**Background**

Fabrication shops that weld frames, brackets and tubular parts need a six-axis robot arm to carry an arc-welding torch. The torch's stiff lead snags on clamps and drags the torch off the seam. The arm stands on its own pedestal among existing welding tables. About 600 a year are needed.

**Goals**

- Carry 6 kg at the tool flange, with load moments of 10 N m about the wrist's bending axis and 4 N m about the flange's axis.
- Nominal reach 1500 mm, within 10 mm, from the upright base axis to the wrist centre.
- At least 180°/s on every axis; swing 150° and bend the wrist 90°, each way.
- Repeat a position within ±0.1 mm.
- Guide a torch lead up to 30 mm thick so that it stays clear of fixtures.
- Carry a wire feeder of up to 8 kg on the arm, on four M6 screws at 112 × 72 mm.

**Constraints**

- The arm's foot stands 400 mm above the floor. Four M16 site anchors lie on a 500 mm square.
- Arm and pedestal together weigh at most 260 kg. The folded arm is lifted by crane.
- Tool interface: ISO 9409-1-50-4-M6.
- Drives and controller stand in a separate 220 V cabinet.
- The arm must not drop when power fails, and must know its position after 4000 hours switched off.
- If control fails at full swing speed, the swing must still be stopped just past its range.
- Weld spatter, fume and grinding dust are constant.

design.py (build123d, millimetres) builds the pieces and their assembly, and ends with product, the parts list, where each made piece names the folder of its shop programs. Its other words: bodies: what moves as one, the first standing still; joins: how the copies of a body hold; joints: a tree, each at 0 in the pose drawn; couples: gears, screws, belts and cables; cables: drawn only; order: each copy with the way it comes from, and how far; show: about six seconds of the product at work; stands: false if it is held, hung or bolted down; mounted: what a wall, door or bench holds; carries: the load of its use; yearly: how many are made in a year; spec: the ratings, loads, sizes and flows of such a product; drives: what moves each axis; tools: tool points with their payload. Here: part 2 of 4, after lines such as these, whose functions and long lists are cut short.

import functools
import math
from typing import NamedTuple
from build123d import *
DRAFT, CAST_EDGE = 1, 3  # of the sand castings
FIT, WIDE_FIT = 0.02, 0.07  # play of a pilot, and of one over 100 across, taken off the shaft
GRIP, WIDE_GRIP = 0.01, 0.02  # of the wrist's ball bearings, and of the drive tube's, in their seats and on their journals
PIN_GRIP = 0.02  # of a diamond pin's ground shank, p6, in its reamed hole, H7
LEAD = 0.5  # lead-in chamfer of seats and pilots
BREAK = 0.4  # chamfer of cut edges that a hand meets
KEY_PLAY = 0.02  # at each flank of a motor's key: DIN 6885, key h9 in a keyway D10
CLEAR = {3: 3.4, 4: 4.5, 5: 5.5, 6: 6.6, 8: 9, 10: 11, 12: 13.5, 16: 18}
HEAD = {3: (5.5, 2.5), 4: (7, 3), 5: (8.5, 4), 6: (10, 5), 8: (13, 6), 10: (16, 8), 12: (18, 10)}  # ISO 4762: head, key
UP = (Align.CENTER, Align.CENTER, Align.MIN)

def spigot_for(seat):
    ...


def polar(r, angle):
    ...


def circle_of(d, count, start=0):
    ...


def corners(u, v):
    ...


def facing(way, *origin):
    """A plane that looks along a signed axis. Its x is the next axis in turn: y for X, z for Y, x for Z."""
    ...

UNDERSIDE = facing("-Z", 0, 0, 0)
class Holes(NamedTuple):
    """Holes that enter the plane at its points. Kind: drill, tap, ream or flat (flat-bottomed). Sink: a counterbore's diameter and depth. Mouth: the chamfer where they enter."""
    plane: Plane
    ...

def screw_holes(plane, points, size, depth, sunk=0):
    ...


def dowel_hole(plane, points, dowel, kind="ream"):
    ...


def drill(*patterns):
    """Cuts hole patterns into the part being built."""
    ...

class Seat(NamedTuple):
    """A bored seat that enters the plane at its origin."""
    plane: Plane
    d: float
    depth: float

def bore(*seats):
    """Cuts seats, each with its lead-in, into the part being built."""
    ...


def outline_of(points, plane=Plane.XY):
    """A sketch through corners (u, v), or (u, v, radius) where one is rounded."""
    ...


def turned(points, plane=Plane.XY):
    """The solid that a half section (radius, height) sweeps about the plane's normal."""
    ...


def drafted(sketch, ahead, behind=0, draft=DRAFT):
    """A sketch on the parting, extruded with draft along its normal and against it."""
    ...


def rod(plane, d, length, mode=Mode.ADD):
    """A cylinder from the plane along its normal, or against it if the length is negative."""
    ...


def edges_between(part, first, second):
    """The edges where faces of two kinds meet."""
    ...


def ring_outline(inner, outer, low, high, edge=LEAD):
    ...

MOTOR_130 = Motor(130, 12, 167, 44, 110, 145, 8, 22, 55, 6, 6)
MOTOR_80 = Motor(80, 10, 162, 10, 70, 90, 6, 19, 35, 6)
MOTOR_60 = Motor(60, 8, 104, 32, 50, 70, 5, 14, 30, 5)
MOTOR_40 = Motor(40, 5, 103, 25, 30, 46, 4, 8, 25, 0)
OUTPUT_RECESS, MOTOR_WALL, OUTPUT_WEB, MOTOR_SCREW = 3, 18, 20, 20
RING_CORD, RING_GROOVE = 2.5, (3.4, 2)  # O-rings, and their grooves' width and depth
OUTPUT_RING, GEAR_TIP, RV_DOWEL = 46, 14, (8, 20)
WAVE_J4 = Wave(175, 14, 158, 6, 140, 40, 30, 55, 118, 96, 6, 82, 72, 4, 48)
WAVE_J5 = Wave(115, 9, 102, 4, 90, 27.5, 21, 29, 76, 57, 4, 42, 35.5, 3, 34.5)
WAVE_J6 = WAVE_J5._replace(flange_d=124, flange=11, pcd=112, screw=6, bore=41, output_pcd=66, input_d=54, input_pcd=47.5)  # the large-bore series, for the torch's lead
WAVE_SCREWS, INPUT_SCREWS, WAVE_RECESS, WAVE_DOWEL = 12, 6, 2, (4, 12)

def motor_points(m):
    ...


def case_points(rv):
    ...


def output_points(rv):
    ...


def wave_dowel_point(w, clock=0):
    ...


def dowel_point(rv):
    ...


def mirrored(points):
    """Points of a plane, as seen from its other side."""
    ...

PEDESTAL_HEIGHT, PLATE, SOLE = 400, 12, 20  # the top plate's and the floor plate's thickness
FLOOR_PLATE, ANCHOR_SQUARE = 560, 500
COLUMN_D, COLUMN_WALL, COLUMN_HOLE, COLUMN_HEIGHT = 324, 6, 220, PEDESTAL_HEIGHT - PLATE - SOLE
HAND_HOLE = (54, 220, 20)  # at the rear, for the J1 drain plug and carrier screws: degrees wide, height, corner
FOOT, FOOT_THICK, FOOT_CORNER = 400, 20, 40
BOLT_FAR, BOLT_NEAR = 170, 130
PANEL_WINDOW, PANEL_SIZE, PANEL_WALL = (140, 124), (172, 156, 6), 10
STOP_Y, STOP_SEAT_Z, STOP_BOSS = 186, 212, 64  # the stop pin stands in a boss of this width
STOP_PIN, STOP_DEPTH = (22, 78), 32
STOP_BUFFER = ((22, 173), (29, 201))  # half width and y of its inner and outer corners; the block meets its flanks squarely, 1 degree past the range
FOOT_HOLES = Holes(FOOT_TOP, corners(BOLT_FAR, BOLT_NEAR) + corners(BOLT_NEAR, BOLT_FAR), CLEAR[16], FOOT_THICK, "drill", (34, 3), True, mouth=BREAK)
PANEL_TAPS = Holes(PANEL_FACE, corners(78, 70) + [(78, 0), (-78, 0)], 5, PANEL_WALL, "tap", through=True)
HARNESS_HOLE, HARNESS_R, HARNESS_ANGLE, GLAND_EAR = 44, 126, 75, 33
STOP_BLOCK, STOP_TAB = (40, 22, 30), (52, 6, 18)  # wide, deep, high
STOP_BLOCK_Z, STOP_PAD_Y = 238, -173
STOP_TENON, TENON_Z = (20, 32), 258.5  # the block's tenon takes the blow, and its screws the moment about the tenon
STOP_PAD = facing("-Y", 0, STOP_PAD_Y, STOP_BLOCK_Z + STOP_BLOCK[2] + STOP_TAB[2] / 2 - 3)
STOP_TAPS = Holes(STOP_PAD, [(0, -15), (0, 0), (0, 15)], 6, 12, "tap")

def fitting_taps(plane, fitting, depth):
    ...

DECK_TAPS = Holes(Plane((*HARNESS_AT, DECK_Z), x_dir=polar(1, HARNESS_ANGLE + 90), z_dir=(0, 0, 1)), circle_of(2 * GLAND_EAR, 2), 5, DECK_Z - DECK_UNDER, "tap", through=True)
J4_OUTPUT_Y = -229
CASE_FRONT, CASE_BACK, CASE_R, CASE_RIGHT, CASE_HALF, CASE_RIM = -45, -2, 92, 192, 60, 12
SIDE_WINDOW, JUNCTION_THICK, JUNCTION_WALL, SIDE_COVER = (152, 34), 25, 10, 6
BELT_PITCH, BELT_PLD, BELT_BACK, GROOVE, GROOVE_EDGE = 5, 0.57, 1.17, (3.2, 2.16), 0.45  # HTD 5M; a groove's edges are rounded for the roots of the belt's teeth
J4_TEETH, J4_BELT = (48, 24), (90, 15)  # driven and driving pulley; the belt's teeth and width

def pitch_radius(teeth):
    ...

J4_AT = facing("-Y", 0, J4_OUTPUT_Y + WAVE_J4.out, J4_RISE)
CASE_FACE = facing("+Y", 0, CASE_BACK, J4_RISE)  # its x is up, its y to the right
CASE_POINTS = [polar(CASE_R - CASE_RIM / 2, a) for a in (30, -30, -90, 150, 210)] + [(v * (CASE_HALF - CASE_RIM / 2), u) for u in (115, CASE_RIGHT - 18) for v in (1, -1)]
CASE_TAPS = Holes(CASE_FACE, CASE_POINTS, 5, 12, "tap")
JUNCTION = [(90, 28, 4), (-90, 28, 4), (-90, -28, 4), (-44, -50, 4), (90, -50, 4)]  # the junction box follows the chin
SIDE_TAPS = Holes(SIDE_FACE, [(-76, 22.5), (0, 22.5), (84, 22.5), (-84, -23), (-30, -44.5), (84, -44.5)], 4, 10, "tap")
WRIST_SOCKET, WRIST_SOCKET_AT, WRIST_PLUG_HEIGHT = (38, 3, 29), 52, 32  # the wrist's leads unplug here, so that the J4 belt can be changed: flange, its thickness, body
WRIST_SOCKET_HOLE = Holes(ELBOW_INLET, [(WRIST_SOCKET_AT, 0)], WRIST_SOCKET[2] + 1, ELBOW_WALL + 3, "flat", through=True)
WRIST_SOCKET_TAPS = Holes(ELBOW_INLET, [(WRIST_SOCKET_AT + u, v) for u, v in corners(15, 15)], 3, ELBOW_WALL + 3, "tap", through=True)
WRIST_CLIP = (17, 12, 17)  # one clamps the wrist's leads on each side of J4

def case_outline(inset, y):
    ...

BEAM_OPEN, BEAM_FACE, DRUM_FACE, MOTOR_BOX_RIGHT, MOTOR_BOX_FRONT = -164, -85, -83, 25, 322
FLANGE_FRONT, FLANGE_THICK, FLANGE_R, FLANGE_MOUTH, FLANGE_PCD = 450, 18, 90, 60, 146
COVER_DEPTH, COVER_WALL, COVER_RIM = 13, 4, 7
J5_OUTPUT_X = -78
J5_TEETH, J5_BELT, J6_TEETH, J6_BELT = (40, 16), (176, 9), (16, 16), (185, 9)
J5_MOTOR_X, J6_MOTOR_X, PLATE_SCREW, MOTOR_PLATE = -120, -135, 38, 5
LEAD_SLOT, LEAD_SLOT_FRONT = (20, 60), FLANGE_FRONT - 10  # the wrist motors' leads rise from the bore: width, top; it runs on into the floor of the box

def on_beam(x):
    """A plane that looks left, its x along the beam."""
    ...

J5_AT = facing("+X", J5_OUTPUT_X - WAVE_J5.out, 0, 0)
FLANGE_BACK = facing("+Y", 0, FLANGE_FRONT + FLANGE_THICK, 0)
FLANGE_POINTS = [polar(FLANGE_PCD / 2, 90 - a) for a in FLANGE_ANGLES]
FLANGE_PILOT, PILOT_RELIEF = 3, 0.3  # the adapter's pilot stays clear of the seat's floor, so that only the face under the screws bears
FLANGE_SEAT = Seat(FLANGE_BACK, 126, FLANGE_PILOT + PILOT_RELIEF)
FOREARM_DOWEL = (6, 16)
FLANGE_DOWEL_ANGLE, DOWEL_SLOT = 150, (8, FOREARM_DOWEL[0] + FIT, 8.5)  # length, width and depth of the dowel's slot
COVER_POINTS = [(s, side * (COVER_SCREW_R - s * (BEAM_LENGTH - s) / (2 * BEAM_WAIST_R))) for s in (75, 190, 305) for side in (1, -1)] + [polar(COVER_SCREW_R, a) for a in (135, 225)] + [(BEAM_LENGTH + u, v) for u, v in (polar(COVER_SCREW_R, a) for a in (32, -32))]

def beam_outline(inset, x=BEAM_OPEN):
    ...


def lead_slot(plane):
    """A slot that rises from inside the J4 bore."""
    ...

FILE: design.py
COVER_HOLES = screw_holes(on_beam(BEAM_OPEN - COVER_DEPTH), COVER_POINTS, 4, COVER_DEPTH, 5)._replace(mouth=1.2)  # the countersinks reach down the rounded rim


@functools.cache
def cover_skin():
    with BuildPart() as skin:
        add(drafted(beam_outline(0), COVER_DEPTH, draft=6))
        fillet(skin.faces().sort_by(Axis.X)[0].edges(), 7)
    return skin.part


def cover_room():
    with BuildPart() as room:
        add(drafted(beam_outline(COVER_RIM), COVER_DEPTH - COVER_WALL, draft=6))
        fillet(room.faces().sort_by(Axis.X)[0].edges(), 3)
        with Locations(*[on_beam(BEAM_OPEN).location * Pos(s, t, -5) for s, t in COVER_POINTS]):
            Cone(6, 7, COVER_DEPTH + 5, align=UP, mode=Mode.SUBTRACT)
    return room.part


def make_forearm_cover():
    with BuildPart() as cover:
        add(cover_skin())
        add(cover_room(), mode=Mode.SUBTRACT)
        drill(COVER_HOLES)
    return cover.part


# ---------------------------------------------------------------- wrist: origin at its centre, J6 along -z
WRIST_R, WRIST_BACK, WRIST_INNER = 64, -80, -61
J6_R, J6_TOP, J6_UNDER, J6_RING, J6_LOBE_R = 62, -60, -97, 16, 23.5
TUBE_R, TUBE_TOP, CAP_THICK = 23, 65, 3
GEAR_MODULE, PINION_TEETH, WHEEL_TEETH, GEAR_WIDTH, BACKLASH = 1, 36, 76, 9, 0.05
UPRIGHT_X = -GEAR_MODULE * (PINION_TEETH + WHEEL_TEETH) / 2
MITRE_TEETH, MITRE_BACK, MITRE_BORE = 20, 16, 10
BEARING_6901, BEARING_6900, BEARING_6812 = (12, 24, 6), (10, 22, 6), (60, 78, 10)
GEAR_ROOF, TOP_BEARING_Z, LOW_BEARING_Z, SLEEVE_D = -68, 48, -66, 40
NOTCH_Y, NOTCH_LENGTH = 20.5, 50  # the tube's sides are cut back for the screw heads

WRIST_UNDER, TUBE_END = facing("-Z", 0, 0, J6_UNDER), facing("+Z", UPRIGHT_X, 0, TUBE_TOP)
J6_AT = WRIST_UNDER.offset(J6_RING)
WRIST_SEAT = Seat(facing("-X", WRIST_BACK, 0, 0), WAVE_J5.output, WAVE_RECESS)
CROSS_SEAT = Seat(facing("-X", J5_OUTPUT_X, 0, 0), BEARING_6901[1] - GRIP, BEARING_6901[2])
CROSS_WAY = Holes(CROSS_SEAT.plane, [(0, 0)], 22, UPRIGHT_X - J5_OUTPUT_X, "flat")
WRIST_SCREWS = screw_holes(facing("+X", WRIST_INNER, 0, 0), [polar(WAVE_J5.output_pcd / 2, a) for a in (-30, 0, 30, 150, 180, 210)], WAVE_J5.output_screw, WRIST_INNER - J5_OUTPUT_X, 4)
WRIST_DOWEL = dowel_hole(CROSS_SEAT.plane, mirrored(wave_dowel_point(WAVE_J5)), WAVE_DOWEL)
TOP_SEAT = Seat(TUBE_END, BEARING_6901[1] - GRIP, TUBE_TOP - TOP_BEARING_Z)
TUBE_WAY = Holes(TUBE_END, [(0, 0)], 22, TUBE_TOP + 16, "flat")
CAP_TAPS = Holes(TUBE_END, circle_of(35, 2, 90), 3, 8, "tap")
GEAR_SEAT = Seat(WRIST_UNDER, WAVE_J6.body, GEAR_ROOF - J6_UNDER)
PINION_ROOM = Seat(facing("-Z", UPRIGHT_X, 0, J6_UNDER), 40, GEAR_ROOF - J6_UNDER)
LOW_SEAT = Seat(facing("-Z", UPRIGHT_X, 0, GEAR_ROOF), BEARING_6900[1] - GRIP, LOW_BEARING_Z + BEARING_6900[2] + 0.5 - GEAR_ROOF)  # deeper than its bearing, which the spacer tube locates
SHAFT_WAY = Holes(LOW_SEAT.plane, [(0, 0)], 19, -GEAR_ROOF - 14, "drill", through=True)
SLEEVE_SEAT = Seat(facing("-Z", 0, 0, GEAR_ROOF), SLEEVE_D, J6_TOP + 5 - GEAR_ROOF)
RING_POINTS = [polar(54, a) for a in (15, 75, 135, -135, -75, -15)]
RING_TAPS = Holes(WRIST_UNDER, RING_POINTS, 5, 12, "tap")
RING_DOWELS = dowel_hole(WRIST_UNDER, [polar(53, a) for a in (105, -45)], WAVE_DOWEL)
# The wrist's gears dip in semi-fluid gear grease, NLGI 00, in two rooms that the sealed pinion bearing parts: 17 cm3 in the tube and 75 cm3 in the gear room, each put in and drained by its own plug.
WRIST_PLUGS = [Holes(Plane((x + polar(r, a)[0], polar(r, a)[1], z), x_dir=(0, 0, 1), z_dir=(*polar(1, a), 0)), [(0, 0)], 8, r - inner / 2 + 1, "tap", through=True, fine=1)
               for x, r, inner, a, z in ((UPRIGHT_X, TUBE_R, TUBE_WAY.d, 50, 37), (0, J6_R, GEAR_SEAT.d, 90, -77))]


@functools.cache
def wrist_skin():
    side = [(WRIST_BACK, WRIST_R + 6), (WRIST_BACK, J6_UNDER - 1.5, 5), (-10, J6_UNDER - 1.5), (-10, J6_TOP - 1), (WRIST_INNER + 0.5, J6_TOP + 6, 56), (WRIST_INNER + 0.5, WRIST_R + 6)]
    with BuildPart() as skin:
        with BuildSketch(Plane.YZ.offset(WRIST_BACK)):
            with BuildLine():
                ThreePointArc((WRIST_R, 0), (0, WRIST_R), (-WRIST_R, 0))
                Polyline((-WRIST_R, 0), (2 - J6_R, J6_UNDER), (J6_R - 2, J6_UNDER), (WRIST_R, 0))
            make_face()
        extrude(amount=-WRIST_BACK)
        add(drafted(outline_of(side, Plane.XZ), WRIST_R + 2, WRIST_R + 2), mode=Mode.INTERSECT)
        fillet(edges_between(skin.part, lambda f: f.normal_at().X > 0.3 and f.center().X < -15, lambda f: abs(f.normal_at().X) < 1e-3), CAST_EDGE)
        add(turned([(0, J6_UNDER), (J6_R, J6_UNDER), (J6_R, J6_TOP - 2, 3), (37, J6_TOP), (36, J6_TOP + 2, 1), (0, J6_TOP + 5)]))
        add(turned([(0, 0), (TUBE_R, 0, 1.5), (TUBE_R, J6_TOP - 5 - TUBE_TOP), (0, J6_TOP - 5 - TUBE_TOP)], TUBE_END))
    return skin.part


def screw_notches():
    with BuildSketch(WRIST_SCREWS.plane) as notches, Locations((NOTCH_Y + 8, 0), (-NOTCH_Y - 8, 0)):
        RectangleRounded(16, NOTCH_LENGTH, 5.5)
    return notches.sketch


def make_wrist_body():
    with BuildPart() as wrist:
        add(wrist_skin())
        extrude(screw_notches(), amount=30, mode=Mode.SUBTRACT)
        bore(WRIST_SEAT, CROSS_SEAT, TOP_SEAT, GEAR_SEAT, PINION_ROOM, LOW_SEAT, SLEEVE_SEAT)
        drill(CROSS_WAY, TUBE_WAY, SHAFT_WAY, WRIST_SCREWS, WRIST_DOWEL, CAP_TAPS, RING_TAPS, RING_DOWELS, *WRIST_PLUGS)
    return wrist.part


# ---------------------------------------------------------------- motors and reducers, as sold
def shaft_key(m, play=0):
    """The key of a motor's shaft, or with play its keyway: a sketch across the shaft."""
    return outline_of([(0, -m.key / 2 - play), (m.shaft / 2 + 0.4 * m.key + 10 * play, -m.key / 2 - play), (m.shaft / 2 + 0.4 * m.key + 10 * play, m.key / 2 + play), (0, m.key / 2 + play)])


def motor_plugs(m):
    """Where the power lead and the encoder lead leave a motor, and which way."""
    if m is MOTOR_130:
        return [((34, m.side / 2 + 22, m.body - 30), (1, 0, 0)), ((m.side / 2 + 20, 24, m.body + 24), (0, 1, 0))]
    if m is MOTOR_80:
        return [((14, -m.side / 2 - 6, 88), (0, 0, 1)), ((2, -m.side / 2 - 6, m.body - 12), (-1, 0, 0))]
    if m is MOTOR_40:
        return [((m.side / 2 + 2.5, -8, m.body - 8), (0, 0, 1)), ((m.side / 2 + 2.5, 5, m.body + 11), (0, 0, 1))]
    return [((m.side / 2 + 7, -9, m.body - 14), (1, 0, 0)), ((m.side / 2 + 7, 5, m.body + m.cap / 2), (1, 0, 0))]


@functools.cache
def make_motor_case(m):
    half, notch = m.side / 2, HEAD[m.screw][0] / 2 + 1.5
    with BuildPart() as case:
        with BuildSketch():
            RectangleRounded(m.side, m.side, m.side / 14)
            Circle(m.pcd / 2 + 1.3 * m.screw, mode=Mode.INTERSECT)
            with Locations(motor_points(m)):
                Circle(CLEAR[m.screw] / 2, mode=Mode.SUBTRACT)
        extrude(amount=m.flange)
        with BuildSketch(Plane.XY.offset(m.flange)):  # the frame, fluted at its corners for the screws
            Rectangle(m.side - 2, m.side - 2)
            Circle(m.pcd / 2 + 2, mode=Mode.INTERSECT)
            with PolarLocations(m.pcd / 2 + notch, 4, 45):
                SlotCenterToCenter(2 * notch, 2 * notch, mode=Mode.SUBTRACT)
            if m is MOTOR_130:
                with PolarLocations(half, 4), GridLocations(1, 62, 1, 2), GridLocations(1, 7, 1, 2):  # cooling grooves
                    Rectangle(7, 3, mode=Mode.SUBTRACT)
        extrude(amount=m.body - m.flange)
        with BuildSketch(Plane.XY.offset(0.7 * m.body)):  # seam of the brake's housing
            Rectangle(m.side, m.side)
            Rectangle(m.side - 3, m.side - 3, mode=Mode.SUBTRACT)
        extrude(amount=0.8, mode=Mode.SUBTRACT)
        rod(Plane.XY, spigot_for(m.pilot), -m.spigot)
        if m is MOTOR_130:
            end = m.body + m.cap
            add(turned([(0, m.body), (54, m.body), (54, m.body + 9), (46, m.body + 9), (43, end, 8), (0, end)]))
            with Locations((0, 0, m.body + 9)), PolarLocations(50, 8, 22.5):  # screws of the encoder's cap, and the frame's tie bolts
                Cylinder(2.6, 2.5, align=UP)
            with Locations((0, 0, m.body)), PolarLocations(66, 4, 30), Locations((0, 0), (-9, 33)):
                Cylinder(4, 4, align=UP)
            with Locations((-half - 3, 36, 0.64 * m.body)):  # terminal box
                Box(12, 30, 62)
            add(turned([(0, 35), (17, 35), (16, half + 10), (11, half + 35, 8), (0, half + 35)], facing("+X", 0, 0, m.body + 24)))  # encoder plug
            rod(facing("+Y", half + 20, 0, m.body + 24), 15, 24)
            add(turned([(0, half - 2), (17, half - 2), (17, half + 34, 8), (0, half + 34)], facing("+Y", 0, 0, m.body - 30)))  # power plug
            rod(facing("+X", 0, half + 22, m.body - 30), 20, 34)
        else:
            with BuildSketch(Plane.XY.offset(m.body)):
                Rectangle(m.side - 6, m.side - 6)
                with PolarLocations(m.pcd / 2 + notch, 4, 45):
                    SlotCenterToCenter(2 * notch, 2 * notch, mode=Mode.SUBTRACT)
            extrude(amount=m.cap)
            for at, way in motor_plugs(m):
                with Locations(Plane(at, z_dir=way).offset(-7)):
                    Box(12 if m is MOTOR_40 else 14, 14, 14)
            if m is MOTOR_60:  # screws of the encoder's cap
                with Locations((0, 0, m.body + m.cap)), PolarLocations(17, 2):
                    Cylinder(3, 1.5, align=UP)
        rod(Plane.XY.offset(-m.spigot), m.shaft + 0.2, m.body, Mode.SUBTRACT)
    return case.part


def make_motor_shaft(m):
    with BuildPart() as shaft:
        r = m.shaft / 2 - FIT / 2
        add(turned([(0, -m.reach), (r - LEAD, -m.reach), (r, LEAD - m.reach), (r, m.body - m.spigot - 0.2), (0, m.body - m.spigot - 0.2)]))
        if m.key:
            extrude(Pos(Z=2 - m.reach) * shaft_key(m), amount=0.6 * m.reach)
        else:  # a flat for the set screw
            with Locations((r + 1.5, 0, -m.reach)):
                Box(4, m.shaft, m.reach - 5, align=UP, mode=Mode.SUBTRACT)
        if m.side > 70:
            drill(shaft_tap(m))
    return shaft.part


def shaft_tap(m):
    return Holes(facing("-Z", 0, 0, -m.reach), [(0, 0)], 6, 16, "tap")


def carrier_taps(rv):
    return Holes(UNDERSIDE, mirrored(output_points(rv)), rv.output_screw, 2 * rv.output_screw, "tap")


def case_ring(rv):
    return rv.pilot - 2 * RING_GROOVE[1]


def groove_z(rv):
    return rv.flange[1] + 8


@functools.cache
def make_cycloid_case(rv):
    low, high = rv.flange
    r, nose, bore_r, groove = spigot_for(rv.pilot) / 2, rv.pilot / 2 - 0.5, rv.output / 2 + 0.1, groove_z(rv)
    with BuildPart() as case:
        add(turned([(bore_r, OUTPUT_RECESS + 2), (nose - 1, OUTPUT_RECESS + 2), (nose, OUTPUT_RECESS + 3), (nose, low), (rv.flange_d / 2 - 1, low), (rv.flange_d / 2, low + 1), (rv.flange_d / 2, high), (r, high),
                    (r, groove - RING_GROOVE[0] / 2), (rv.pilot / 2 - RING_GROOVE[1], groove - RING_GROOVE[0] / 2), (rv.pilot / 2 - RING_GROOVE[1], groove + RING_GROOVE[0] / 2), (r, groove + RING_GROOVE[0] / 2),
                    (r, high + 18), (r - 2, high + 20), (bore_r, high + 20)]))
        drill(screw_holes(Plane.XY.offset(high), case_points(rv), rv.screw, high - low))
    return case.part


@functools.cache
def make_cycloid_carrier(rv):
    with BuildPart() as carrier:
        add(turned(ring_outline(rv.sleeve + 2, spigot_for(rv.output), 0, rv.length - 2)))
        add(turned(ring_outline(OUTPUT_RING + RING_CORD - RING_GROOVE[0], OUTPUT_RING + RING_CORD + RING_GROOVE[0], -1, RING_GROOVE[1], 0.2)), mode=Mode.SUBTRACT)
        drill(carrier_taps(rv), dowel_hole(UNDERSIDE, mirrored(dowel_point(rv)), RV_DOWEL, "flat"))
    return carrier.part


def make_input_gear(rv):
    """Sold with the reducer, bored and keyed for the motor."""
    m = rv.motor
    seat, top = rv.motor_at - m.reach, rv.motor_at - 8
    with BuildPart() as gear:
        add(turned([(3.3, GEAR_TIP), (10, GEAR_TIP), (10, seat - 12), (rv.sleeve / 2, seat - 6), (rv.sleeve / 2, top), (m.shaft / 2 + LEAD, top), (m.shaft / 2, top - LEAD), (m.shaft / 2, seat), (3.3, seat)]))
        extrude(Pos(Z=seat) * shaft_key(m, KEY_PLAY), amount=top - seat, mode=Mode.SUBTRACT)
    return gear.part


def wave_output_taps(w):
    return Holes(Plane.XY.offset(w.out), circle_of(w.output_pcd, WAVE_SCREWS), w.output_screw, 2.5 * w.output_screw, "tap")


def wave_input_taps(w):
    return Holes(facing("-Z", 0, 0, -w.input_end), circle_of(w.input_pcd, INPUT_SCREWS), w.input_screw, 2.4 * w.input_screw, "flat")


def make_wave_housing(w):
    r, inner, top = spigot_for(w.body) / 2, w.bore / 2 + 4.1, w.out - WAVE_RECESS - 1
    with BuildPart() as housing:
        add(turned([(inner, -w.depth), (r - 1, -w.depth), (r, 1 - w.depth), (r, 0), (w.flange_d / 2 - 0.4, 0), (w.flange_d / 2, 0.4), (w.flange_d / 2, w.flange - 0.4), (w.flange_d / 2 - 0.4, w.flange),
                    (r, w.flange), (r, top - 1), (r - 1, top), (w.output / 2 + 0.1, top), (w.output / 2 + 0.1, 2), (inner, 2)]))
        drill(screw_holes(Plane.XY.offset(w.flange), circle_of(w.pcd, WAVE_SCREWS), w.screw, w.flange))
    return housing.part


def make_wave_output(w):
    with BuildPart() as output:
        add(turned(ring_outline(w.bore + 8.2, spigot_for(w.output), 2.1, w.out)))
        drill(wave_output_taps(w), dowel_hole(Plane.XY.offset(w.out), wave_dowel_point(w), WAVE_DOWEL, "flat"))
    return output.part


def make_wave_input(w):
    inner, outer, neck, end = w.bore / 2, w.input_d / 2 - FIT / 2, -w.depth - 0.1, -w.input_end
    with BuildPart() as shaft:
        add(turned([(inner, end + 0.3), (inner + 0.3, end), (outer - 0.3, end), (outer, end + 0.3), (outer, neck), (inner + 4, neck), (inner + 4, w.out - 2), (inner, w.out - 2)]))
        drill(wave_input_taps(w))
    return shaft.part


# ---------------------------------------------------------------- standard parts
@functools.cache
def make_screw(d, length):
    """ISO 4762."""
    head, key = HEAD[d]
    with BuildPart() as screw:
        add(turned([(0, -length), (0.4 * d, -length), (d / 2, 0.1 * d - length), (d / 2, 0), (head / 2, 0), (head / 2, 0.9 * d), (head / 2 - 0.1 * d, d), (0, d)]))
        with BuildSketch(Plane.XY.offset(d)):
            RegularPolygon(key / 2, 6, major_radius=False)
        extrude(amount=-0.55 * d, mode=Mode.SUBTRACT)
    return screw.part


@functools.cache
def make_hexagon(across, height, shank=0, length=0, hole=0):
    """A hexagon bolt or nut."""
    with BuildPart() as part:
        with BuildSketch():
            RegularPolygon(across / 2, 6, major_radius=False)
        extrude(amount=height)
        add(turned([(0, 0), (0.6 * across, 0), (0.6 * across, height - 0.06 * across), (0.49 * across, height), (0, height)]), mode=Mode.INTERSECT)
        if shank:
            rod(Plane.XY, shank, -length)
        if hole:
            rod(Plane.XY, hole, height, Mode.SUBTRACT)
    return part.part


@functools.cache
def make_ring(inner, outer, width, edge=0.2):
    """A washer, or one ring of a bearing."""
    with BuildPart() as ring:
        add(turned(ring_outline(inner, outer, 0, width, edge)))
    return ring.part


def make_dowel(d, length):
    with BuildPart() as dowel:
        Cylinder(d / 2, length, align=UP)
        chamfer(dowel.edges().filter_by(GeomType.CIRCLE), d / 10)
    return dowel.part


def make_diamond_pin(d, length):
    """Its round half is pressed in. The head bears on two lands along y and is relieved along x, so that it clocks a link and leaves the centring to the pilot"""
    r, shank, land, half = (d - FIT) / 2, (d + PIN_GRIP) / 2, d / 5, length / 2
    with BuildPart() as head:
        add(turned([(0, half), (r, half), (r, length - d / 5), (r - d / 10, length), (0, length)]))
        extrude(outline_of([(0.36 * d, 0), (land / 2, r), (-land / 2, r), (-0.36 * d, 0), (-land / 2, -r), (land / 2, -r)]), amount=length, mode=Mode.INTERSECT)
    with BuildPart() as pin:
        add(turned([(0, 0), (0.4 * d, 0), (shank, d / 10), (shank, half), (0, half)]))
        add(head.part)
    return pin.part


def make_o_ring(inner, cord=RING_CORD):
    with BuildPart() as ring:
        Torus((inner + cord) / 2, cord / 2)
    return ring.part


def make_lip_seal(shaft, outer, width):
    """Its open side is z = 0."""
    a, b = shaft / 2, outer / 2
    with BuildPart() as seal:
        add(turned([(b, 0), (b, width - 0.4), (b - 0.4, width), (a + 0.6, width), (a + 0.6, width - 1.4), (a, 0.9), (a + 0.7, 0.2), (a + 1.3, 0.8), (a + 1.7, width - 1.2), (b - 1, width - 1.2), (b - 1, 0)]))
    return seal.part


def make_grease_plug():
    with BuildPart() as plug:
        add(turned([(0, -8), (3.5, -8), (4, -7.5), (4, 0), (6, 0), (6, 3), (0, 3)]))
        with BuildSketch(Plane.XY.offset(3)):
            RegularPolygon(2, 6, major_radius=False)
        extrude(amount=-4, mode=Mode.SUBTRACT)
    return plug.part


def make_button_screw(d, length):
    """ISO 7380."""
    with BuildPart() as screw:
        add(turned([(0, -length), (0.4 * d, -length), (d / 2, 0.1 * d - length), (d / 2, 0), (0.95 * d, 0), (0.95 * d, 0.1 * d), (0.7 * d, 0.42 * d), (0.42 * d, 0.55 * d), (0, 0.55 * d)]))
        with BuildSketch(Plane.XY.offset(0.55 * d)):
            RegularPolygon(0.32 * d, 6, major_radius=False)
        extrude(amount=-0.35 * d, mode=Mode.SUBTRACT)
    return screw.part


def make_set_screw(d, length):
    """ISO 4026, and the taper plugs of DIN 906."""
    with BuildPart() as screw:
        add(turned([(0, -length), (0.38 * d, -length), (d / 2, 0.12 * d - length), (d / 2, 0), (0, 0)]))
        with BuildSketch():
            RegularPolygon(d / 4, 6, major_radius=False)
        extrude(amount=-0.45 * length, mode=Mode.SUBTRACT)
    return screw.part


def make_bearing_ring(bearing, outer):
    bore_d, outside, width = bearing
    split_at = bore_d + 0.31 * (outside - bore_d)
    return make_ring(split_at + 0.2, outside, width, 0.3) if outer else make_ring(bore_d, split_at, width, 0.3)


# ---------------------------------------------------------------- belts, pulleys and gears
class Pulley(NamedTuple):
    """A pulley as sold; its hub's end is z = 0. The set screw's tip lies at grip from the axis."""
    teeth: int
    face: float
    hub: float
    bore: float
    screw: tuple
    grip: float
    flanged: bool = True


HUB_LENGTH, PULLEY_FLANGE, FLAT = 8, 1, 0.5
TUBE_SEAT = 62  # of the large J4 pulley on the drive tube; its end is the shoulder of the tube's bearing
PULLEY_16 = Pulley(J6_TEETH[0], 11, 17, MOTOR_40.shaft, (4, 4), (MOTOR_40.shaft - FIT) / 2 - FLAT)
PULLEY_24 = Pulley(J4_TEETH[1], 17, 27, MOTOR_60.shaft, (4, 4), MOTOR_60.shaft / 2 + 0.4 * MOTOR_60.key)
PULLEY_48 = Pulley(J4_TEETH[0], 17, 74, TUBE_SEAT, (5, 6), spigot_for(TUBE_SEAT) / 2 - FLAT, False)  # the belt slides on from its side


def belt_middle(p):
    return HUB_LENGTH + PULLEY_FLANGE + p.face / 2

def rim_radius(teeth):
    return pitch_radius(teeth) - BELT_PLD


def toothed_rim(teeth):
    """An HTD pulley's section, with a groove on +x."""
    r = rim_radius(teeth)
    with BuildSketch() as rim:
        Circle(r)
        with PolarLocations(r - GROOVE[1] + GROOVE[0], teeth):
            SlotOverall(2 * GROOVE[0], GROOVE[0], mode=Mode.SUBTRACT)
    return rim.sketch


def set_screw_hole(hub, bore_d, z, size):
    return Holes(facing("+X", hub / 2, 0, z), [(0, 0)], size, (hub - bore_d) / 2 + 1, "flat")


@functools.cache
def make_pulley(p):
    length = HUB_LENGTH + 2 * PULLEY_FLANGE + p.face
    with BuildPart() as pulley:
        extrude(Pos(Z=HUB_LENGTH) * toothed_rim(p.teeth), amount=length - HUB_LENGTH)
        rod(Plane.XY, p.hub, HUB_LENGTH)
        for z in (HUB_LENGTH, length - PULLEY_FLANGE) * p.flanged:
            rod(Plane.XY.offset(z), round(2 * pitch_radius(p.teeth) + 3), PULLEY_FLANGE)
        bore(Seat(UNDERSIDE, p.bore, length), Seat(Plane.XY.offset(length), p.bore, length))
        if p is PULLEY_24:
            extrude(shaft_key(MOTOR_60, KEY_PLAY), amount=length, mode=Mode.SUBTRACT)
        drill(set_screw_hole(p.hub, p.bore, HUB_LENGTH / 2, p.screw[0]))
    return pulley.part


def belt_layout(pulleys, centres, groove=0):
    """The loop's tangent angle and straight run, where its first tooth lies if the first pulley has a groove at that angle, and the second pulley's groove."""
    r1, r2 = map(pitch_radius, pulleys)
    a = math.asin((r1 - r2) / centres)
    run = centres * math.cos(a)
    first = (math.pi / 2 - a - math.radians(groove)) * r1 % BELT_PITCH
    return a, run, first, math.degrees(math.pi / 2 - a - (first - run) % BELT_PITCH / r2)


def make_belt(pulleys, belt, centres, groove=0):
    (r1, r2), (teeth, width), (a, run, first, _) = map(pitch_radius, pulleys), belt, belt_layout(pulleys, centres, groove)
    wrap = r2 * (math.pi - 2 * a)

    def place(s, h):  # s along the pitch line, clockwise from the top of the first pulley, and h outside it
        s %= 2 * run + wrap + r1 * (math.pi + 2 * a)
        if s < run:
            return (r1 + h) * math.sin(a) + s * math.cos(a), (r1 + h) * math.cos(a) - s * math.sin(a)
        if s < run + wrap:
            return centres + (r2 + h) * math.sin(a + (s - run) / r2), (r2 + h) * math.cos(a + (s - run) / r2)
        if s < 2 * run + wrap:
            return centres + (r2 + h) * math.sin(a) - (s - run - wrap) * math.cos(a), -(r2 + h) * math.cos(a) - (s - run - wrap) * math.sin(a)
        t = (s - 2 * run - wrap) / r1 - a
        return -(r1 + h) * math.sin(t), -(r1 + h) * math.cos(t)

    tooth = [(-1.65, 0), (-1.3, 1.2), (-0.5, 1.9), (0.5, 1.9), (1.3, 1.2), (1.65, 0)]
    with BuildPart() as loop:
        with BuildSketch(Plane.XY.offset(-width / 2)):
            with BuildLine():
                top, far = place(0, BELT_BACK), place(run, BELT_BACK)
                Line(top, far)
                ThreePointArc(far, (centres + r2 + BELT_BACK, 0), (far[0], -far[1]))
                Line((far[0], -far[1]), (top[0], -top[1]))
                ThreePointArc((top[0], -top[1]), (-r1 - BELT_BACK, 0), top)
            make_face()
            add(Face(Wire.make_polygon([place(first + k * BELT_PITCH + s, -BELT_PLD - h) for k in range(teeth) for s, h in tooth][::-1])), mode=Mode.SUBTRACT)
        extrude(amount=width)
    return loop.part


def spur_outline(teeth):
    """Involute teeth of 20 degrees, one of them on +x."""
    pitch = GEAR_MODULE * teeth / 2
    base, root, tip = pitch * math.cos(math.radians(20)), pitch - 1.25 * GEAR_MODULE, pitch + GEAR_MODULE
    involute = lambda r: math.tan(math.acos(min(base / r, 1))) - math.acos(min(base / r, 1))
    half = lambda r: math.degrees((math.pi * GEAR_MODULE / 2 - BACKLASH) / (2 * pitch) + involute(pitch) - involute(r))
    with BuildSketch() as outline:
        with BuildLine():
            for k in range(teeth):
                rising, falling = ([polar(r, 360 * k / teeth + side * half(r)) for r in (root, pitch, tip)] for side in (-1, 1))
                ThreePointArc(*rising)
                Line(rising[2], falling[2])
                ThreePointArc(*falling[::-1])
                Line(falling[0], polar(root, 360 * (k + 1) / teeth - half(root)))
        make_face()
    return outline.sketch


MITRE_HUB, MITRE_FACE, MITRE_LENGTH, MITRE_SCREW_Z = 15.5, 4.2, 8.5, 2.3


@functools.cache
def make_mitre_gear():
    """As sold. Its back is z = 0, the cones meet at MITRE_BACK; a gap and the set screw lie on +x."""
    r = GEAR_MODULE * MITRE_TEETH / 2
    shrink, apex, out = 1 - MITRE_FACE / (r * math.sqrt(2)), Vector(0, 0, MITRE_BACK), Vector(1, 0, 1).normalized()
    flank = [(0.97, -1.5), (0.87, -0.5), (0.73, 0), (0.55, 0.5), (0.31, 1)]
    heel = [Vector(r, side * t, MITRE_BACK - r) + out * h for side in (1, -1) for t, h in flank[::side]]
    root = Vector(r, 0, MITRE_BACK - r) - out * 1.25
    toe = apex + (root - apex) * shrink
    with BuildPart() as gear:
        add(turned([(0, 0), (MITRE_HUB / 2, 0), (MITRE_HUB / 2, root.Z - 1), (root.X - 0.5, root.Z - 1), (root.X + 0.1, root.Z - 0.1), (toe.X - 0.1, MITRE_LENGTH), (0, MITRE_LENGTH)]))
        with PolarLocations(0, MITRE_TEETH, 180 / MITRE_TEETH):
            add(Solid.make_loft([Wire.make_polygon(heel), Wire.make_polygon([apex + (p - apex) * shrink for p in heel])], ruled=True))
        bore(Seat(UNDERSIDE, MITRE_BORE, MITRE_BACK))
        drill(set_screw_hole(MITRE_HUB, MITRE_BORE, MITRE_SCREW_Z, 3))
    return gear.part


# ---------------------------------------------------------------- pedestal and base fittings
BOLT_POINTS = corners(BOLT_FAR, BOLT_NEAR)
ANCHOR_HOLES = screw_holes(Plane.XY.offset(SOLE), corners(ANCHOR_SQUARE / 2, ANCHOR_SQUARE / 2), 16, SOLE)._replace(mouth=BREAK)
TOP_PLATE_HOLES = screw_holes(UNDERSIDE, FOOT_HOLES.points, 16, PLATE)._replace(mouth=BREAK)
SOCKET, SOCKET_FLANGE, SOCKET_BACK, SOCKET_CUT, SOCKET_SCREWS, SOCKETS_AT = (113, 43, 29), 4, 14, (86, 35), (103, 32), (40, -6)  # panel housing of size 16 B
POWER_PINS = [(-27, 4, 1, 3, 9), (-10, 4, 1, 3, 9), (8, 2.5, 2, 4, 7), (27, 1.6, 3, 4, 5)]  # modules: x, pin, columns, rows, pitch; 40 A for J1 and for J2, 16 A for J3 and J4, 10 A for J5, J6 and the brakes
ENCODER_PINS = [(0, 1.6, 12, 6, 5)]
BOARD, BOARD_AT, BOARD_HOLES, STANDOFF = (104, 32, 1.6), -44, corners(48, 12), 8
BOARD_PLUG_X, CELL_X, CELL_PEGS = -36, -11, [(2.75, 6), (49.23, -6)]  # the pegs of an AA holder, from its plus pin
LUG = (1, 15)  # thick, and long from its hole
PANEL_OUT = Plane.XY.offset(PANEL_SIZE[2])
SOCKET_TAPS = Holes(PANEL_OUT, [(u, at + v) for at in SOCKETS_AT for u, v in corners(SOCKET_SCREWS[0] / 2, SOCKET_SCREWS[1] / 2)], 4, PANEL_SIZE[2], "tap", through=True)
BOARD_TAPS = Holes(PANEL_OUT, [(u, BOARD_AT + v) for u, v in BOARD_HOLES], 3, PANEL_SIZE[2], "tap", through=True)
EARTH_TAP = Holes(PANEL_OUT, [(62, BOARD_AT)], 5, PANEL_SIZE[2], "tap", through=True)
STOP_HOLES = screw_holes(Plane.XY.offset(STOP_TAB[1]), [(v, u) for u, v in STOP_TAPS.points], STOP_TAPS.d, STOP_TAB[1])
CLIP_BAND = 2
STOP_DROP = STOP_PAD.origin.Z - STOP_BLOCK_Z
TENON_AT = facing("-Z", 0, TENON_Z - STOP_PAD.origin.Z, 0)


def pedestal_outline(side, corner, bolts):
    with BuildSketch() as outline:
        RectangleRounded(side, side, corner)
        Circle(COLUMN_HOLE / 2, mode=Mode.SUBTRACT)
        with Locations(bolts):
            Circle(CLEAR[16] / 2, mode=Mode.SUBTRACT)
    return outline.sketch


def floor_plate_outline():
    return pedestal_outline(FLOOR_PLATE, 6, ANCHOR_HOLES.points)


def top_plate_outline():
    return pedestal_outline(FOOT, 3, TOP_PLATE_HOLES.points)


def make_floor_plate():
    with BuildPart() as plate:
        extrude(floor_plate_outline(), amount=SOLE)
        chamfer(plate.faces().sort_by(Axis.Z)[-1].outer_wire().edges(), BREAK)
        drill(ANCHOR_HOLES)
    return plate.part


def hand_hole():
    angle, height, corner = HAND_HOLE
    with BuildPart() as hole:
        with BuildSketch(Plane.XZ.rotated((0, 0, 90 - angle / 2))), Locations((COLUMN_D / 2, COLUMN_HEIGHT / 2)):
            Rectangle(4 * COLUMN_WALL, height)
        revolve(axis=Axis.Z, revolution_arc=angle)
        fillet(hole.edges().filter_by(GeomType.LINE).sort_by(SortBy.LENGTH)[:4], corner)
    return hole.part


def column_shell():
    with BuildPart() as column:
        with BuildSketch():
            Circle(COLUMN_D / 2)
            Circle(COLUMN_D / 2 - COLUMN_WALL, mode=Mode.SUBTRACT)
        extrude(amount=COLUMN_HEIGHT)
        add(hand_hole(), mode=Mode.SUBTRACT)
    return column.part


def hand_hole_rims(column):
    """The hand hole's inner and outer edge."""
    return ShapeList(wire for face in column.faces().filter_by(GeomType.CYLINDER) for wire in face.inner_wires()).sort_by(SortBy.LENGTH)


def make_column():
    with BuildPart() as column:
        add(column_shell())
        chamfer(hand_hole_rims(column.part).edges(), BREAK)
    return column.part


def make_top_plate():
    with BuildPart() as plate:
        extrude(top_plate_outline(), amount=PLATE)
        chamfer([edge for face in plate.faces().filter_by(Plane.XY) for edge in face.outer_wire().edges()], BREAK)
        drill(TOP_PLATE_HOLES)
    return plate.part


def panel_outline():
    with BuildSketch() as outline:
        RectangleRounded(*PANEL_SIZE[:2], 6)
        with Locations([(0, at) for at in SOCKETS_AT]):
            RectangleRounded(*SOCKET_CUT, 2, mode=Mode.SUBTRACT)
        with Locations(PANEL_TAPS.points):
            Circle(CLEAR[PANEL_TAPS.d] / 2, mode=Mode.SUBTRACT)
    return outline.sketch


def make_connector_plate():
    with BuildPart() as plate:
        extrude(panel_outline(), amount=PANEL_SIZE[2])
        drill(SOCKET_TAPS, BOARD_TAPS, EARTH_TAP)
    return plate.part


def make_socket(modules):
    """Heavy connector in its panel housing, with locking levers."""
    with BuildPart() as socket:
        with BuildSketch():
            RectangleRounded(*SOCKET[:2], 4)
            with GridLocations(*SOCKET_SCREWS, 2, 2):
                Circle(CLEAR[4] / 2, mode=Mode.SUBTRACT)
        extrude(amount=SOCKET_FLANGE)
        with BuildSketch():
            RectangleRounded(SOCKET_CUT[0] + 7, SOCKET[1] - 4, 4)
        extrude(amount=SOCKET[2])
        with BuildSketch():
            RectangleRounded(SOCKET_CUT[0] - 6, SOCKET_CUT[1] - 3, 3)
        extrude(amount=-SOCKET_BACK)
        with BuildSketch(Plane.XY.offset(SOCKET[2])):
            RectangleRounded(SOCKET_CUT[0] - 2, SOCKET_CUT[1] - 3, 2)
        extrude(amount=-8, mode=Mode.SUBTRACT)
        for x, pin, columns, rows, pitch in modules:
            with Locations((x, 0, SOCKET[2] - 8)), GridLocations(pitch, pitch, columns, rows):
                Cylinder(pin / 2, 7, align=UP)
        with Locations((0, 0, SOCKET[2] - 7)), GridLocations(SOCKET_CUT[0] + 10, 1, 2, 1):
            Box(6, 22, 8)
    return socket.part


def make_earth_lug():
    with BuildPart() as lug:
        with BuildSketch():
            Circle(5)
            Rectangle(5, LUG[1], align=(Align.CENTER, Align.MIN))
            Circle(2.65, mode=Mode.SUBTRACT)
        extrude(amount=LUG[0])
        rod(facing("+Y", 0, LUG[1] - 7, 3), 6, 7)
    return lug.part


DECK_GLAND = (48, 40, 22, 5)  # body, bore, height, ears' thickness


def make_deck_gland():
    """Split, so that it closes round leads that have their plugs; its rubber insert grips them."""
    body, inner, height, ears = DECK_GLAND
    with BuildPart() as gland:
        with BuildSketch():
            SlotCenterToCenter(2 * GLAND_EAR, 14)
            with Locations(DECK_TAPS.points):
                Circle(CLEAR[DECK_TAPS.d] / 2, mode=Mode.SUBTRACT)
        extrude(amount=ears)
        add(turned([(0, -DECK_TAPS.depth), (HARNESS_HOLE / 2 - 0.2, -DECK_TAPS.depth), (HARNESS_HOLE / 2 - 0.2, 0), (body / 2, 0), (body / 2, height, 2), (0, height)]))
        rod(Plane.XY.offset(height), inner, -height - DECK_TAPS.depth, Mode.SUBTRACT)
    return gland.part


def make_battery_board():
    with BuildPart() as board:
        with BuildSketch():
            Rectangle(*BOARD[:2])
            with Locations(BOARD_HOLES):
                Circle(1.6, mode=Mode.SUBTRACT)
            with Locations((CELL_X, 0)), Locations(CELL_PEGS):
                Circle(1.32, mode=Mode.SUBTRACT)
        extrude(amount=BOARD[2])
    return board.part


def make_standoff():
    with BuildPart() as standoff:
        with BuildSketch():
            RegularPolygon(2.75, 6, major_radius=False)
        extrude(amount=STANDOFF)
        rod(Plane.XY, 3, -4)
        rod(Plane.XY.offset(STANDOFF), 3, -6, Mode.SUBTRACT)
    return standoff.part


def clip_height(size):
    return size[0] / 2 + 3


def make_harness_clip(size, screw):
    """Rubber-lined P-clip. Its tail lies on z = 0, with the screw's hole at the origin."""
    inner, width, tail = size
    with BuildPart() as clip:
        with BuildSketch(Plane.XZ):
            with Locations((-tail, 0)):
                Rectangle(tail + width / 2, CLIP_BAND, align=Align.MIN)
            with Locations((-tail, clip_height(size))):
                Circle(clip_height(size) - 0.2)
                Circle(inner / 2, mode=Mode.SUBTRACT)
        extrude(amount=width / 2, both=True)
        rod(Plane.XY, CLEAR[screw], CLIP_BAND, Mode.SUBTRACT)
    return clip.part


def stop_outlines():
    """The stop block with its tab, and the block alone; y is up, the screws lie on the x axis."""
    (wide, _, high), (tab, _, tall) = STOP_BLOCK, STOP_TAB
    low, shoulder = -STOP_DROP, high - STOP_DROP
    whole = [(wide / 2, low, 2), (wide / 2, -tall / 2 - 4, 7), (tab / 2, -tall / 2 + 2, 2), (tab / 2, tall / 2, 2)]
    return outline_of(whole + [(-u, v, r) for u, v, r in whole[::-1]]), outline_of([(-tab, low - 1), (tab, low - 1), (tab, shoulder), (-tab, shoulder)])


def make_stop_block():
    whole, block = stop_outlines()
    with BuildPart() as stop:
        extrude(whole, amount=STOP_TAB[1])
        extrude(whole & block, amount=STOP_BLOCK[1])
        r, length = spigot_for(STOP_TENON[0]) / 2, STOP_TENON[1]
        add(turned([(0, 0), (r, 0), (r, length - 1), (r - 1, length), (0, length)], TENON_AT))
        drill(STOP_HOLES)
    return stop.part


def stop_pin_section():
    return stepped([(STOP_PIN[0] + WIDE_GRIP, 0)], STOP_PIN[1])


def make_stop_pin():
    with BuildPart() as pin:
        add(turned(stop_pin_section()))
    return pin.part


def make_stop_buffer():
    """Rubber of 90 Shore A, pushed over the pin, and flush with its top."""
    (near, back), (far, front), height, r = *STOP_BUFFER, STOP_PIN[1] - STOP_DEPTH, STOP_PIN[0] / 2
    with BuildPart() as buffer:
        add(drafted(outline_of([(u, y - STOP_Y, 2) for u, y in ((near, back), (far, front), (-far, front), (-near, back))]), height, draft=0.6))
        add(turned([(0, 0), (r, 0), (r - 0.5, height), (0, height)]), mode=Mode.SUBTRACT)
    return buffer.part


FITTING_FLANGE, FITTING_BEND, FITTING_SOCKET = 5, 32, 24


def fitting_way(fitting, bent):
    """Points and directions along a conduit fitting's bore, from its flange to its mouth."""
    if not bent:
        return [((0, 0, 0), (0, 0, 1)), ((0, 0, FITTING_FLANGE + FITTING_SOCKET + 6), (0, 0, 1))]
    top = FITTING_FLANGE + FITTING_BEND
    return [((0, 0, FITTING_FLANGE), (0, 0, 1)), ((FITTING_BEND, 0, top), (1, 0, 0)), ((FITTING_BEND + FITTING_SOCKET, 0, top), (1, 0, 0))]


def make_fitting(fitting, bent):
    """Flanged fitting for corrugated conduit, straight or 90 degrees."""
    side, conduit, inner = fitting
    at, way = fitting_way(fitting, bent)[-1]
    with BuildPart() as part:
        with BuildSketch():
            RectangleRounded(side, side, 6)
            Circle(inner / 2, mode=Mode.SUBTRACT)
            with Locations(fitting_taps(Plane.XY, fitting, 0).points):
                Circle(CLEAR[5] / 2, mode=Mode.SUBTRACT)
        extrude(amount=FITTING_FLANGE)
        with BuildSketch(Plane.XY.offset(FITTING_FLANGE)):
            Circle(inner / 2 + 3)
            Circle(inner / 2, mode=Mode.SUBTRACT)
        revolve(axis=Axis((FITTING_BEND, 0, FITTING_FLANGE), (0, 1, 0)), revolution_arc=90) if bent else extrude(amount=6)
        add(turned([(inner / 2, -FITTING_SOCKET), (conduit / 2 + 1, -FITTING_SOCKET), (conduit / 2 + 4, 4 - FITTING_SOCKET), (conduit / 2 + 4, 0, 1.5), (conduit / 2 + 0.2, 0), (conduit / 2 + 0.2, -16), (inner / 2, -16)], Plane(at, z_dir=way)))
    return part.part


# ---------------------------------------------------------------- made pieces of the J4 drive
ADAPTER_D, ADAPTER_THICK = 176, 18
GUARD, GUARD_FLANGE, J4_COVER_THICK = (53, 48), (78, 4), 16
GUARD_BUSH, GUARD_PLAY, GUARD_PIN_R = (76, 10), 0.4, 34.5  # the guard tube's rear end turns in the bush, and a pin in the adapter drives its flange
GUARD_STEP, GUARD_END_ROOM = 3, 2  # the bush's step, behind the cover, and the room before it, into which the acetal grows when it is warm
GUARD_LENGTH = CASE_BACK + J4_COVER_THICK + GUARD_STEP - GUARD_END_ROOM - J4_OUTPUT_Y
J4_INPUT_Y, J4_PULLEY_Y = J4_AT.origin.Y + WAVE_J4.input_end, CASE_FRONT + 11
TUBE_FLANGE, TUBE_D = (88, 6), 64
ADAPTER_FRONT, ADAPTER_PILOT = Plane.XY.offset(ADAPTER_THICK), Plane.XY.offset(ADAPTER_THICK + FLANGE_PILOT)
ADAPTER_HOLES = screw_holes(ADAPTER_PILOT, wave_output_taps(WAVE_J4).points[1:], WAVE_J4.output_screw, ADAPTER_PILOT.origin.Z, 7)  # the lead slot takes the top one's place
ADAPTER_TAPS = Holes(ADAPTER_FRONT, mirrored(FLANGE_POINTS), 8, ADAPTER_THICK + WAVE_RECESS, "tap", through=True)
ADAPTER_DOWELS = (dowel_hole(ADAPTER_FRONT, mirrored([polar(FLANGE_PCD / 2, FLANGE_DOWEL_ANGLE)]), FOREARM_DOWEL), dowel_hole(UNDERSIDE, mirrored(wave_dowel_point(WAVE_J4)), WAVE_DOWEL))
GUARD_PIN_SEAT = Holes(facing("-Z", 0, 0, GUARD_FLANGE[1]), [(-GUARD_PIN_R, 0)], WAVE_DOWEL[0], 9, "ream")
GUARD_PIN_HOLE = Holes(Plane.XY.offset(GUARD_FLANGE[1]), GUARD_PIN_SEAT.points, 4.2, GUARD_FLANGE[1], through=True)
LINER_SLOPE, LINER_Z, LINER_SLIT = 45, 51, 1  # the leads' channel climbs at this angle, and ends at this height
LINER_AT = Plane((0, LEAD_SLOT_FRONT, LINER_Z), x_dir=(1, 0, 0), z_dir=(0, *polar(1, 180 - LINER_SLOPE)))
LINER_LENGTH = FLANGE_BACK.origin.Y + ADAPTER_THICK - GUARD_FLANGE[1] - LEAD_SLOT_FRONT
TUBE_HOLES = screw_holes(Plane.XY.offset(TUBE_FLANGE[1]), wave_input_taps(WAVE_J4).points, WAVE_J4.input_screw, TUBE_FLANGE[1])
J4_COVER_OUT = Plane.XY.offset(J4_COVER_THICK)
J4_COVER_SEAT = Seat(UNDERSIDE, BEARING_6812[1] + WIDE_GRIP, BEARING_6812[2] + 0.5)  # the bearing floats in it, and centres the cover, which is screwed down while the belt is slack
J4_COVER_BORE = Seat(J4_COVER_OUT, 68, J4_COVER_THICK - J4_COVER_SEAT.depth)
J4_COVER_HOLES = screw_holes(J4_COVER_OUT, CASE_POINTS, CASE_TAPS.d, J4_COVER_THICK, 5.5)._replace(mouth=BREAK)
NUT_PLATE = (64, 44, 5)
NUT_TAPS = Holes(Plane.XY.offset(NUT_PLATE[2]), motor_points(MOTOR_60), MOTOR_60.screw, NUT_PLATE[2], "tap", through=True)
JUNCTION_HOLES, SIDE_HOLES = (screw_holes(Plane.XY.offset(thick), SIDE_TAPS.points, SIDE_TAPS.d, thick) for thick in (JUNCTION_THICK, SIDE_COVER))
ENTRY, ENTRY_AT, ENTRY_CUT, ENTRY_LEADS = (64, 44, 17), 45, (44, 30), [(u, v) for u in (-10, 10) for v in (7, -7)]  # the J3 and J4 motors' plugs pass the cut-out
ENTRY_TAPS = Holes(Plane.XY.offset(SIDE_COVER), [(ENTRY_AT + u, v) for u, v in corners(27, 16)], 4, SIDE_COVER, "tap", through=True)


def adapter_section():
    pilot, r, recess = spigot_for(FLANGE_SEAT.d) / 2, ADAPTER_D / 2, WAVE_J4.output / 2
    return [(FLANGE_MOUTH / 2, GUARD_FLANGE[1]), (GUARD_FLANGE[0] / 2, GUARD_FLANGE[1]), (GUARD_FLANGE[0] / 2, 0), (recess, 0), (recess, LEAD - WAVE_RECESS), (recess + LEAD, -WAVE_RECESS), (r - LEAD, -WAVE_RECESS), (r, LEAD - WAVE_RECESS),
            (r, ADAPTER_THICK - LEAD), (r - LEAD, ADAPTER_THICK), (pilot, ADAPTER_THICK), (pilot, ADAPTER_PILOT.origin.Z - LEAD), (pilot - LEAD, ADAPTER_PILOT.origin.Z), (FLANGE_MOUTH / 2, ADAPTER_PILOT.origin.Z)]


def make_j4_adapter():
    with BuildPart() as adapter:
        add(turned(adapter_section()))
        extrude(lead_slot(ADAPTER_PILOT), amount=-ADAPTER_PILOT.origin.Z, mode=Mode.SUBTRACT)
        drill(ADAPTER_HOLES, ADAPTER_TAPS, *ADAPTER_DOWELS, GUARD_PIN_SEAT)
    return adapter.part


def guard_section():
    (outer, inner), flange = (d / 2 for d in GUARD), GUARD_FLANGE[0] / 2 - 0.05
    return [(inner + 1, GUARD_FLANGE[1]), (flange - LEAD, GUARD_FLANGE[1]), (flange, GUARD_FLANGE[1] - LEAD), (flange, 0), (outer, 0), (outer, LEAD - GUARD_LENGTH), (outer - LEAD, -GUARD_LENGTH), (inner + 1, -GUARD_LENGTH), (inner, 1 - GUARD_LENGTH), (inner, GUARD_FLANGE[1] - 1)]


def make_guard_tube():
    with BuildPart() as tube:
        add(turned(guard_section()))
        drill(GUARD_PIN_HOLE)
    return tube.part


def guard_bush_section():
    """Its bell mouth takes the cables' side load."""
    press, (outer, top), inner, way, low = J4_COVER_BORE.d / 2 + 0.03, GUARD_BUSH, (GUARD[0] + GUARD_PLAY) / 2, GUARD[1] / 2, LEAD - J4_COVER_BORE.depth
    return [(inner + 1, low), (press - LEAD, low), (press, low + LEAD), (press, 0), (outer / 2, 0), (outer / 2, top - 1), (outer / 2 - 1, top), (way + 6, top), (way + 2, top - 2), (way, top - 6), (way, GUARD_STEP), (inner, GUARD_STEP), (inner, low + 1)]


def make_guard_bush():
    with BuildPart() as bush:
        add(turned(guard_bush_section()))
    return bush.part


def liner_channel():
    """The leads' channel and the slit by which they go in, about the liner's z axis."""
    with BuildSketch(Plane.XY.offset(-60)) as channel:
        Circle(WRIST_CLIP[0] / 2)
        Rectangle(LINER_SLIT, WRIST_CLIP[0], align=(Align.CENTER, Align.MAX))
    return channel.sketch


def make_lead_liner():
    """Lines the lead slots of the adapter and the forearm, and closes them against spatter; it is set in with sealant."""
    front, back, low, top = LEAD_SLOT_FRONT, LEAD_SLOT_FRONT + LINER_LENGTH, FLANGE_MOUTH / 2, LEAD_SLOT[1] + 2
    with BuildPart() as liner:
        extrude(LINER_AT.to_local_coords(lead_slot(facing("+Y", 0, front, 0))), amount=LINER_LENGTH)
        add(drafted(LINER_AT.to_local_coords(outline_of([(front, low), (back, low), (back, top), (front, top)], Plane.YZ)), LEAD_SLOT[0], LEAD_SLOT[0]), mode=Mode.INTERSECT)
        extrude(liner_channel(), amount=80, mode=Mode.SUBTRACT)
    return liner.part


def drive_tube_section():
    inner, recess, flange, journal = WAVE_J4.bore / 2, WAVE_J4.input_d / 2, TUBE_FLANGE[0] / 2, (BEARING_6812[0] + WIDE_GRIP) / 2
    seat, shoulder, step = spigot_for(TUBE_SEAT) / 2, J4_PULLEY_Y - J4_INPUT_Y, CASE_BACK - J4_INPUT_Y
    end = step + BEARING_6812[2]
    return [(inner, 0), (recess, 0), (recess, LEAD - WAVE_RECESS), (recess + LEAD, -WAVE_RECESS), (flange, -WAVE_RECESS), (flange, TUBE_FLANGE[1]), (TUBE_D / 2, TUBE_FLANGE[1]), (TUBE_D / 2, shoulder),
            (seat, shoulder), (seat, step), (journal, step), (journal, end - LEAD), (journal - LEAD, end), (inner, end)]


def flat_on(r, z, length):
    """Cuts a flat for a set screw on the +x side of the shaft being built."""
    with Locations((r - FLAT, 0, z)):
        Box(2 * FLAT + 2, 2 * r, length, align=(Align.MIN, Align.CENTER, Align.CENTER), mode=Mode.SUBTRACT)


TUBE_FLAT = (spigot_for(TUBE_SEAT) / 2, J4_PULLEY_Y - J4_INPUT_Y + HUB_LENGTH / 2, 6)


def make_drive_tube():
    with BuildPart() as tube:
        add(turned(drive_tube_section()))
        flat_on(*TUBE_FLAT)
        drill(TUBE_HOLES)
    return tube.part


def j4_cover_outline():
    return CASE_FACE.to_local_coords(case_outline(0, CASE_BACK))


def make_j4_cover():
    with BuildPart() as cover:
        extrude(j4_cover_outline(), amount=J4_COVER_THICK)
        chamfer(cover.faces().filter_by(Plane.XY).edges(), BREAK)
        bore(J4_COVER_SEAT, J4_COVER_BORE)
        drill(J4_COVER_HOLES)
    return cover.part


def nut_plate_outline():
    with BuildSketch() as outline:
        RectangleRounded(NUT_PLATE[0], NUT_PLATE[0], 6)
        Circle(NUT_PLATE[1] / 2, mode=Mode.SUBTRACT)
    return outline.sketch


def make_nut_plate():
    with BuildPart() as plate:
        extrude(nut_plate_outline(), amount=NUT_PLATE[2])
        drill(NUT_TAPS)
    return plate.part


def junction_room():
    with BuildSketch(Plane.XY.offset(JUNCTION_THICK)) as room:
        add(outline_of([p[:2] for p in JUNCTION]))
        offset(amount=-JUNCTION_WALL, kind=Kind.INTERSECTION)
        fillet(room.vertices(), 8)
    return room.sketch


def make_junction_box():
    with BuildPart() as box:
        extrude(outline_of(JUNCTION), amount=JUNCTION_THICK)
        extrude(junction_room(), amount=-JUNCTION_THICK, mode=Mode.SUBTRACT)
        drill(JUNCTION_HOLES)
    return box.part


def side_cover_outline():
    with BuildSketch() as outline:
        add(outline_of(JUNCTION))
        with Locations((ENTRY_AT, 0)):
            RectangleRounded(*ENTRY_CUT, 3, mode=Mode.SUBTRACT)
    return outline.sketch


def make_side_cover():
    with BuildPart() as cover:
        extrude(side_cover_outline(), amount=SIDE_COVER)
        drill(SIDE_HOLES, ENTRY_TAPS)
    return cover.part


def make_cable_entry():
    """A split frame, whose slit grommets grip leads that have their plugs."""
    with BuildPart() as entry:
        with BuildSketch():
            RectangleRounded(*ENTRY[:2], 4)
            with Locations(ENTRY_LEADS):
                Circle(3.5, mode=Mode.SUBTRACT)
        extrude(amount=ENTRY[2])
        drill(screw_holes(Plane.XY.offset(ENTRY[2]), [(u - ENTRY_AT, v) for u, v in ENTRY_TAPS.points], ENTRY_TAPS.d, ENTRY[2], 7))
    return entry.part


COUPLING = Holes(Plane.XY.offset(17), [(0, 0)], 28, 9, "tap", fine=1)  # the wrist plug's nut on its socket
PLUG_TAIL = 38


def make_wrist_socket():
    side, flange, body = WRIST_SOCKET
    with BuildPart() as socket:
        with BuildSketch():
            RectangleRounded(side, side, 4)
            with Locations([(u - WRIST_SOCKET_AT, v) for u, v in WRIST_SOCKET_TAPS.points]):
                Circle(CLEAR[WRIST_SOCKET_TAPS.d] / 2, mode=Mode.SUBTRACT)
        extrude(amount=flange)
        rod(Plane.XY, body, -WRIST_SOCKET_HOLE.depth)
        rod(Plane.XY, COUPLING.d, COUPLING.plane.origin.Z)
    return socket.part


def make_wrist_plug():
    """Angled, with a cord grip; its cable leaves along +x."""
    mouth, face = COUPLING.plane.origin.Z - COUPLING.depth, COUPLING.plane.origin.Z
    with BuildPart() as plug:
        add(turned([(COUPLING.d / 2, mouth), (17, mouth), (17, face + 3, 1), (14, face + 3), (14, WRIST_PLUG_HEIGHT + 14, 6), (0, WRIST_PLUG_HEIGHT + 14), (0, face), (COUPLING.d / 2, face)]))
        rod(facing("+X", 0, 0, WRIST_PLUG_HEIGHT), 23, PLUG_TAIL)
    return plug.part


# ---------------------------------------------------------------- made pieces of the wrist drives
J5_INPUT_X = J5_AT.origin.X - WAVE_J5.input_end
J5_PULLEY, J5_SPIGOT, J5_LIP = 13.5, 3, 3
J5_BELT_X, J6_BELT_X = J5_INPUT_X - 7, J5_INPUT_X - J5_PULLEY - 8.5
J5_PULLEY_HOLES = screw_holes(Plane.XY.offset(J5_PULLEY), wave_input_taps(WAVE_J5).points, WAVE_J5.input_screw, J5_PULLEY, 3.5)
PLATE_HUB, PLATE_EAR_R, WRIST_SLIDE = (24, 20), 7, 7  # a wrist motor slides in far enough for its belt to clear a pulley's flange
MOTOR_TAPS = Holes(Plane.XY.offset(MOTOR_PLATE), motor_points(MOTOR_40), MOTOR_40.screw, MOTOR_PLATE, "tap", through=True)
SHAFT_BAR, KEY_DEPTH, SLEEVE_BORE = 15, 1.8, 32
LIP_SEAL, FLANGE_RING = (35, 42, 4), 52  # the seal in the tool flange runs on the sleeve; O-rings close the reducer's two joints
CROSS_START = UPRIGHT_X - MITRE_BACK  # the cross shaft's z runs to the left from the back of its mitre gear
SHIM = (17, 23.8, 0.5)  # picked at assembly, to leave the cross shaft 0.05 to 0.15 of end play
CROSS_FAR = CROSS_START - J5_INPUT_X + J5_PULLEY - J5_LIP - SHIM[2]
CROSS_PULLEY = CROSS_START - J6_BELT_X + belt_middle(PULLEY_16)
CROSS_FLATS = ((MITRE_BORE / 2, -MITRE_SCREW_Z - 0.3, 4), (PULLEY_16.bore / 2 - FIT / 2, CROSS_PULLEY - HUB_LENGTH / 2, 6))
WHEEL_BORE, WHEEL_PILOT, PINION_HUB, PINION_KEY, SPACER = 37, 1.5, (18, 3), (3, 9), 2
GEAR_UNDER = J6_UNDER - J6_RING + WAVE_J6.input_end - WHEEL_PILOT
UPRIGHT_FLAT, KEY_Z = (MITRE_BORE / 2, MITRE_BACK - MITRE_SCREW_Z - 0.3, 4), GEAR_UNDER + 6.5
UPRIGHT_TAP = Holes(facing("-Z", 0, 0, GEAR_UNDER + 0.5), [(0, 0)], 4, 8, "tap")
WHEEL_WELL_R, WHEEL_WEB = 28, 5.8  # the screws' heads lie in a well
WHEEL_WELL = [(WHEEL_WELL_R, GEAR_WIDTH), (WHEEL_WELL_R, WHEEL_WEB + 1), (WHEEL_WELL_R - 1, WHEEL_WEB), (WHEEL_BORE / 2, WHEEL_WEB)]
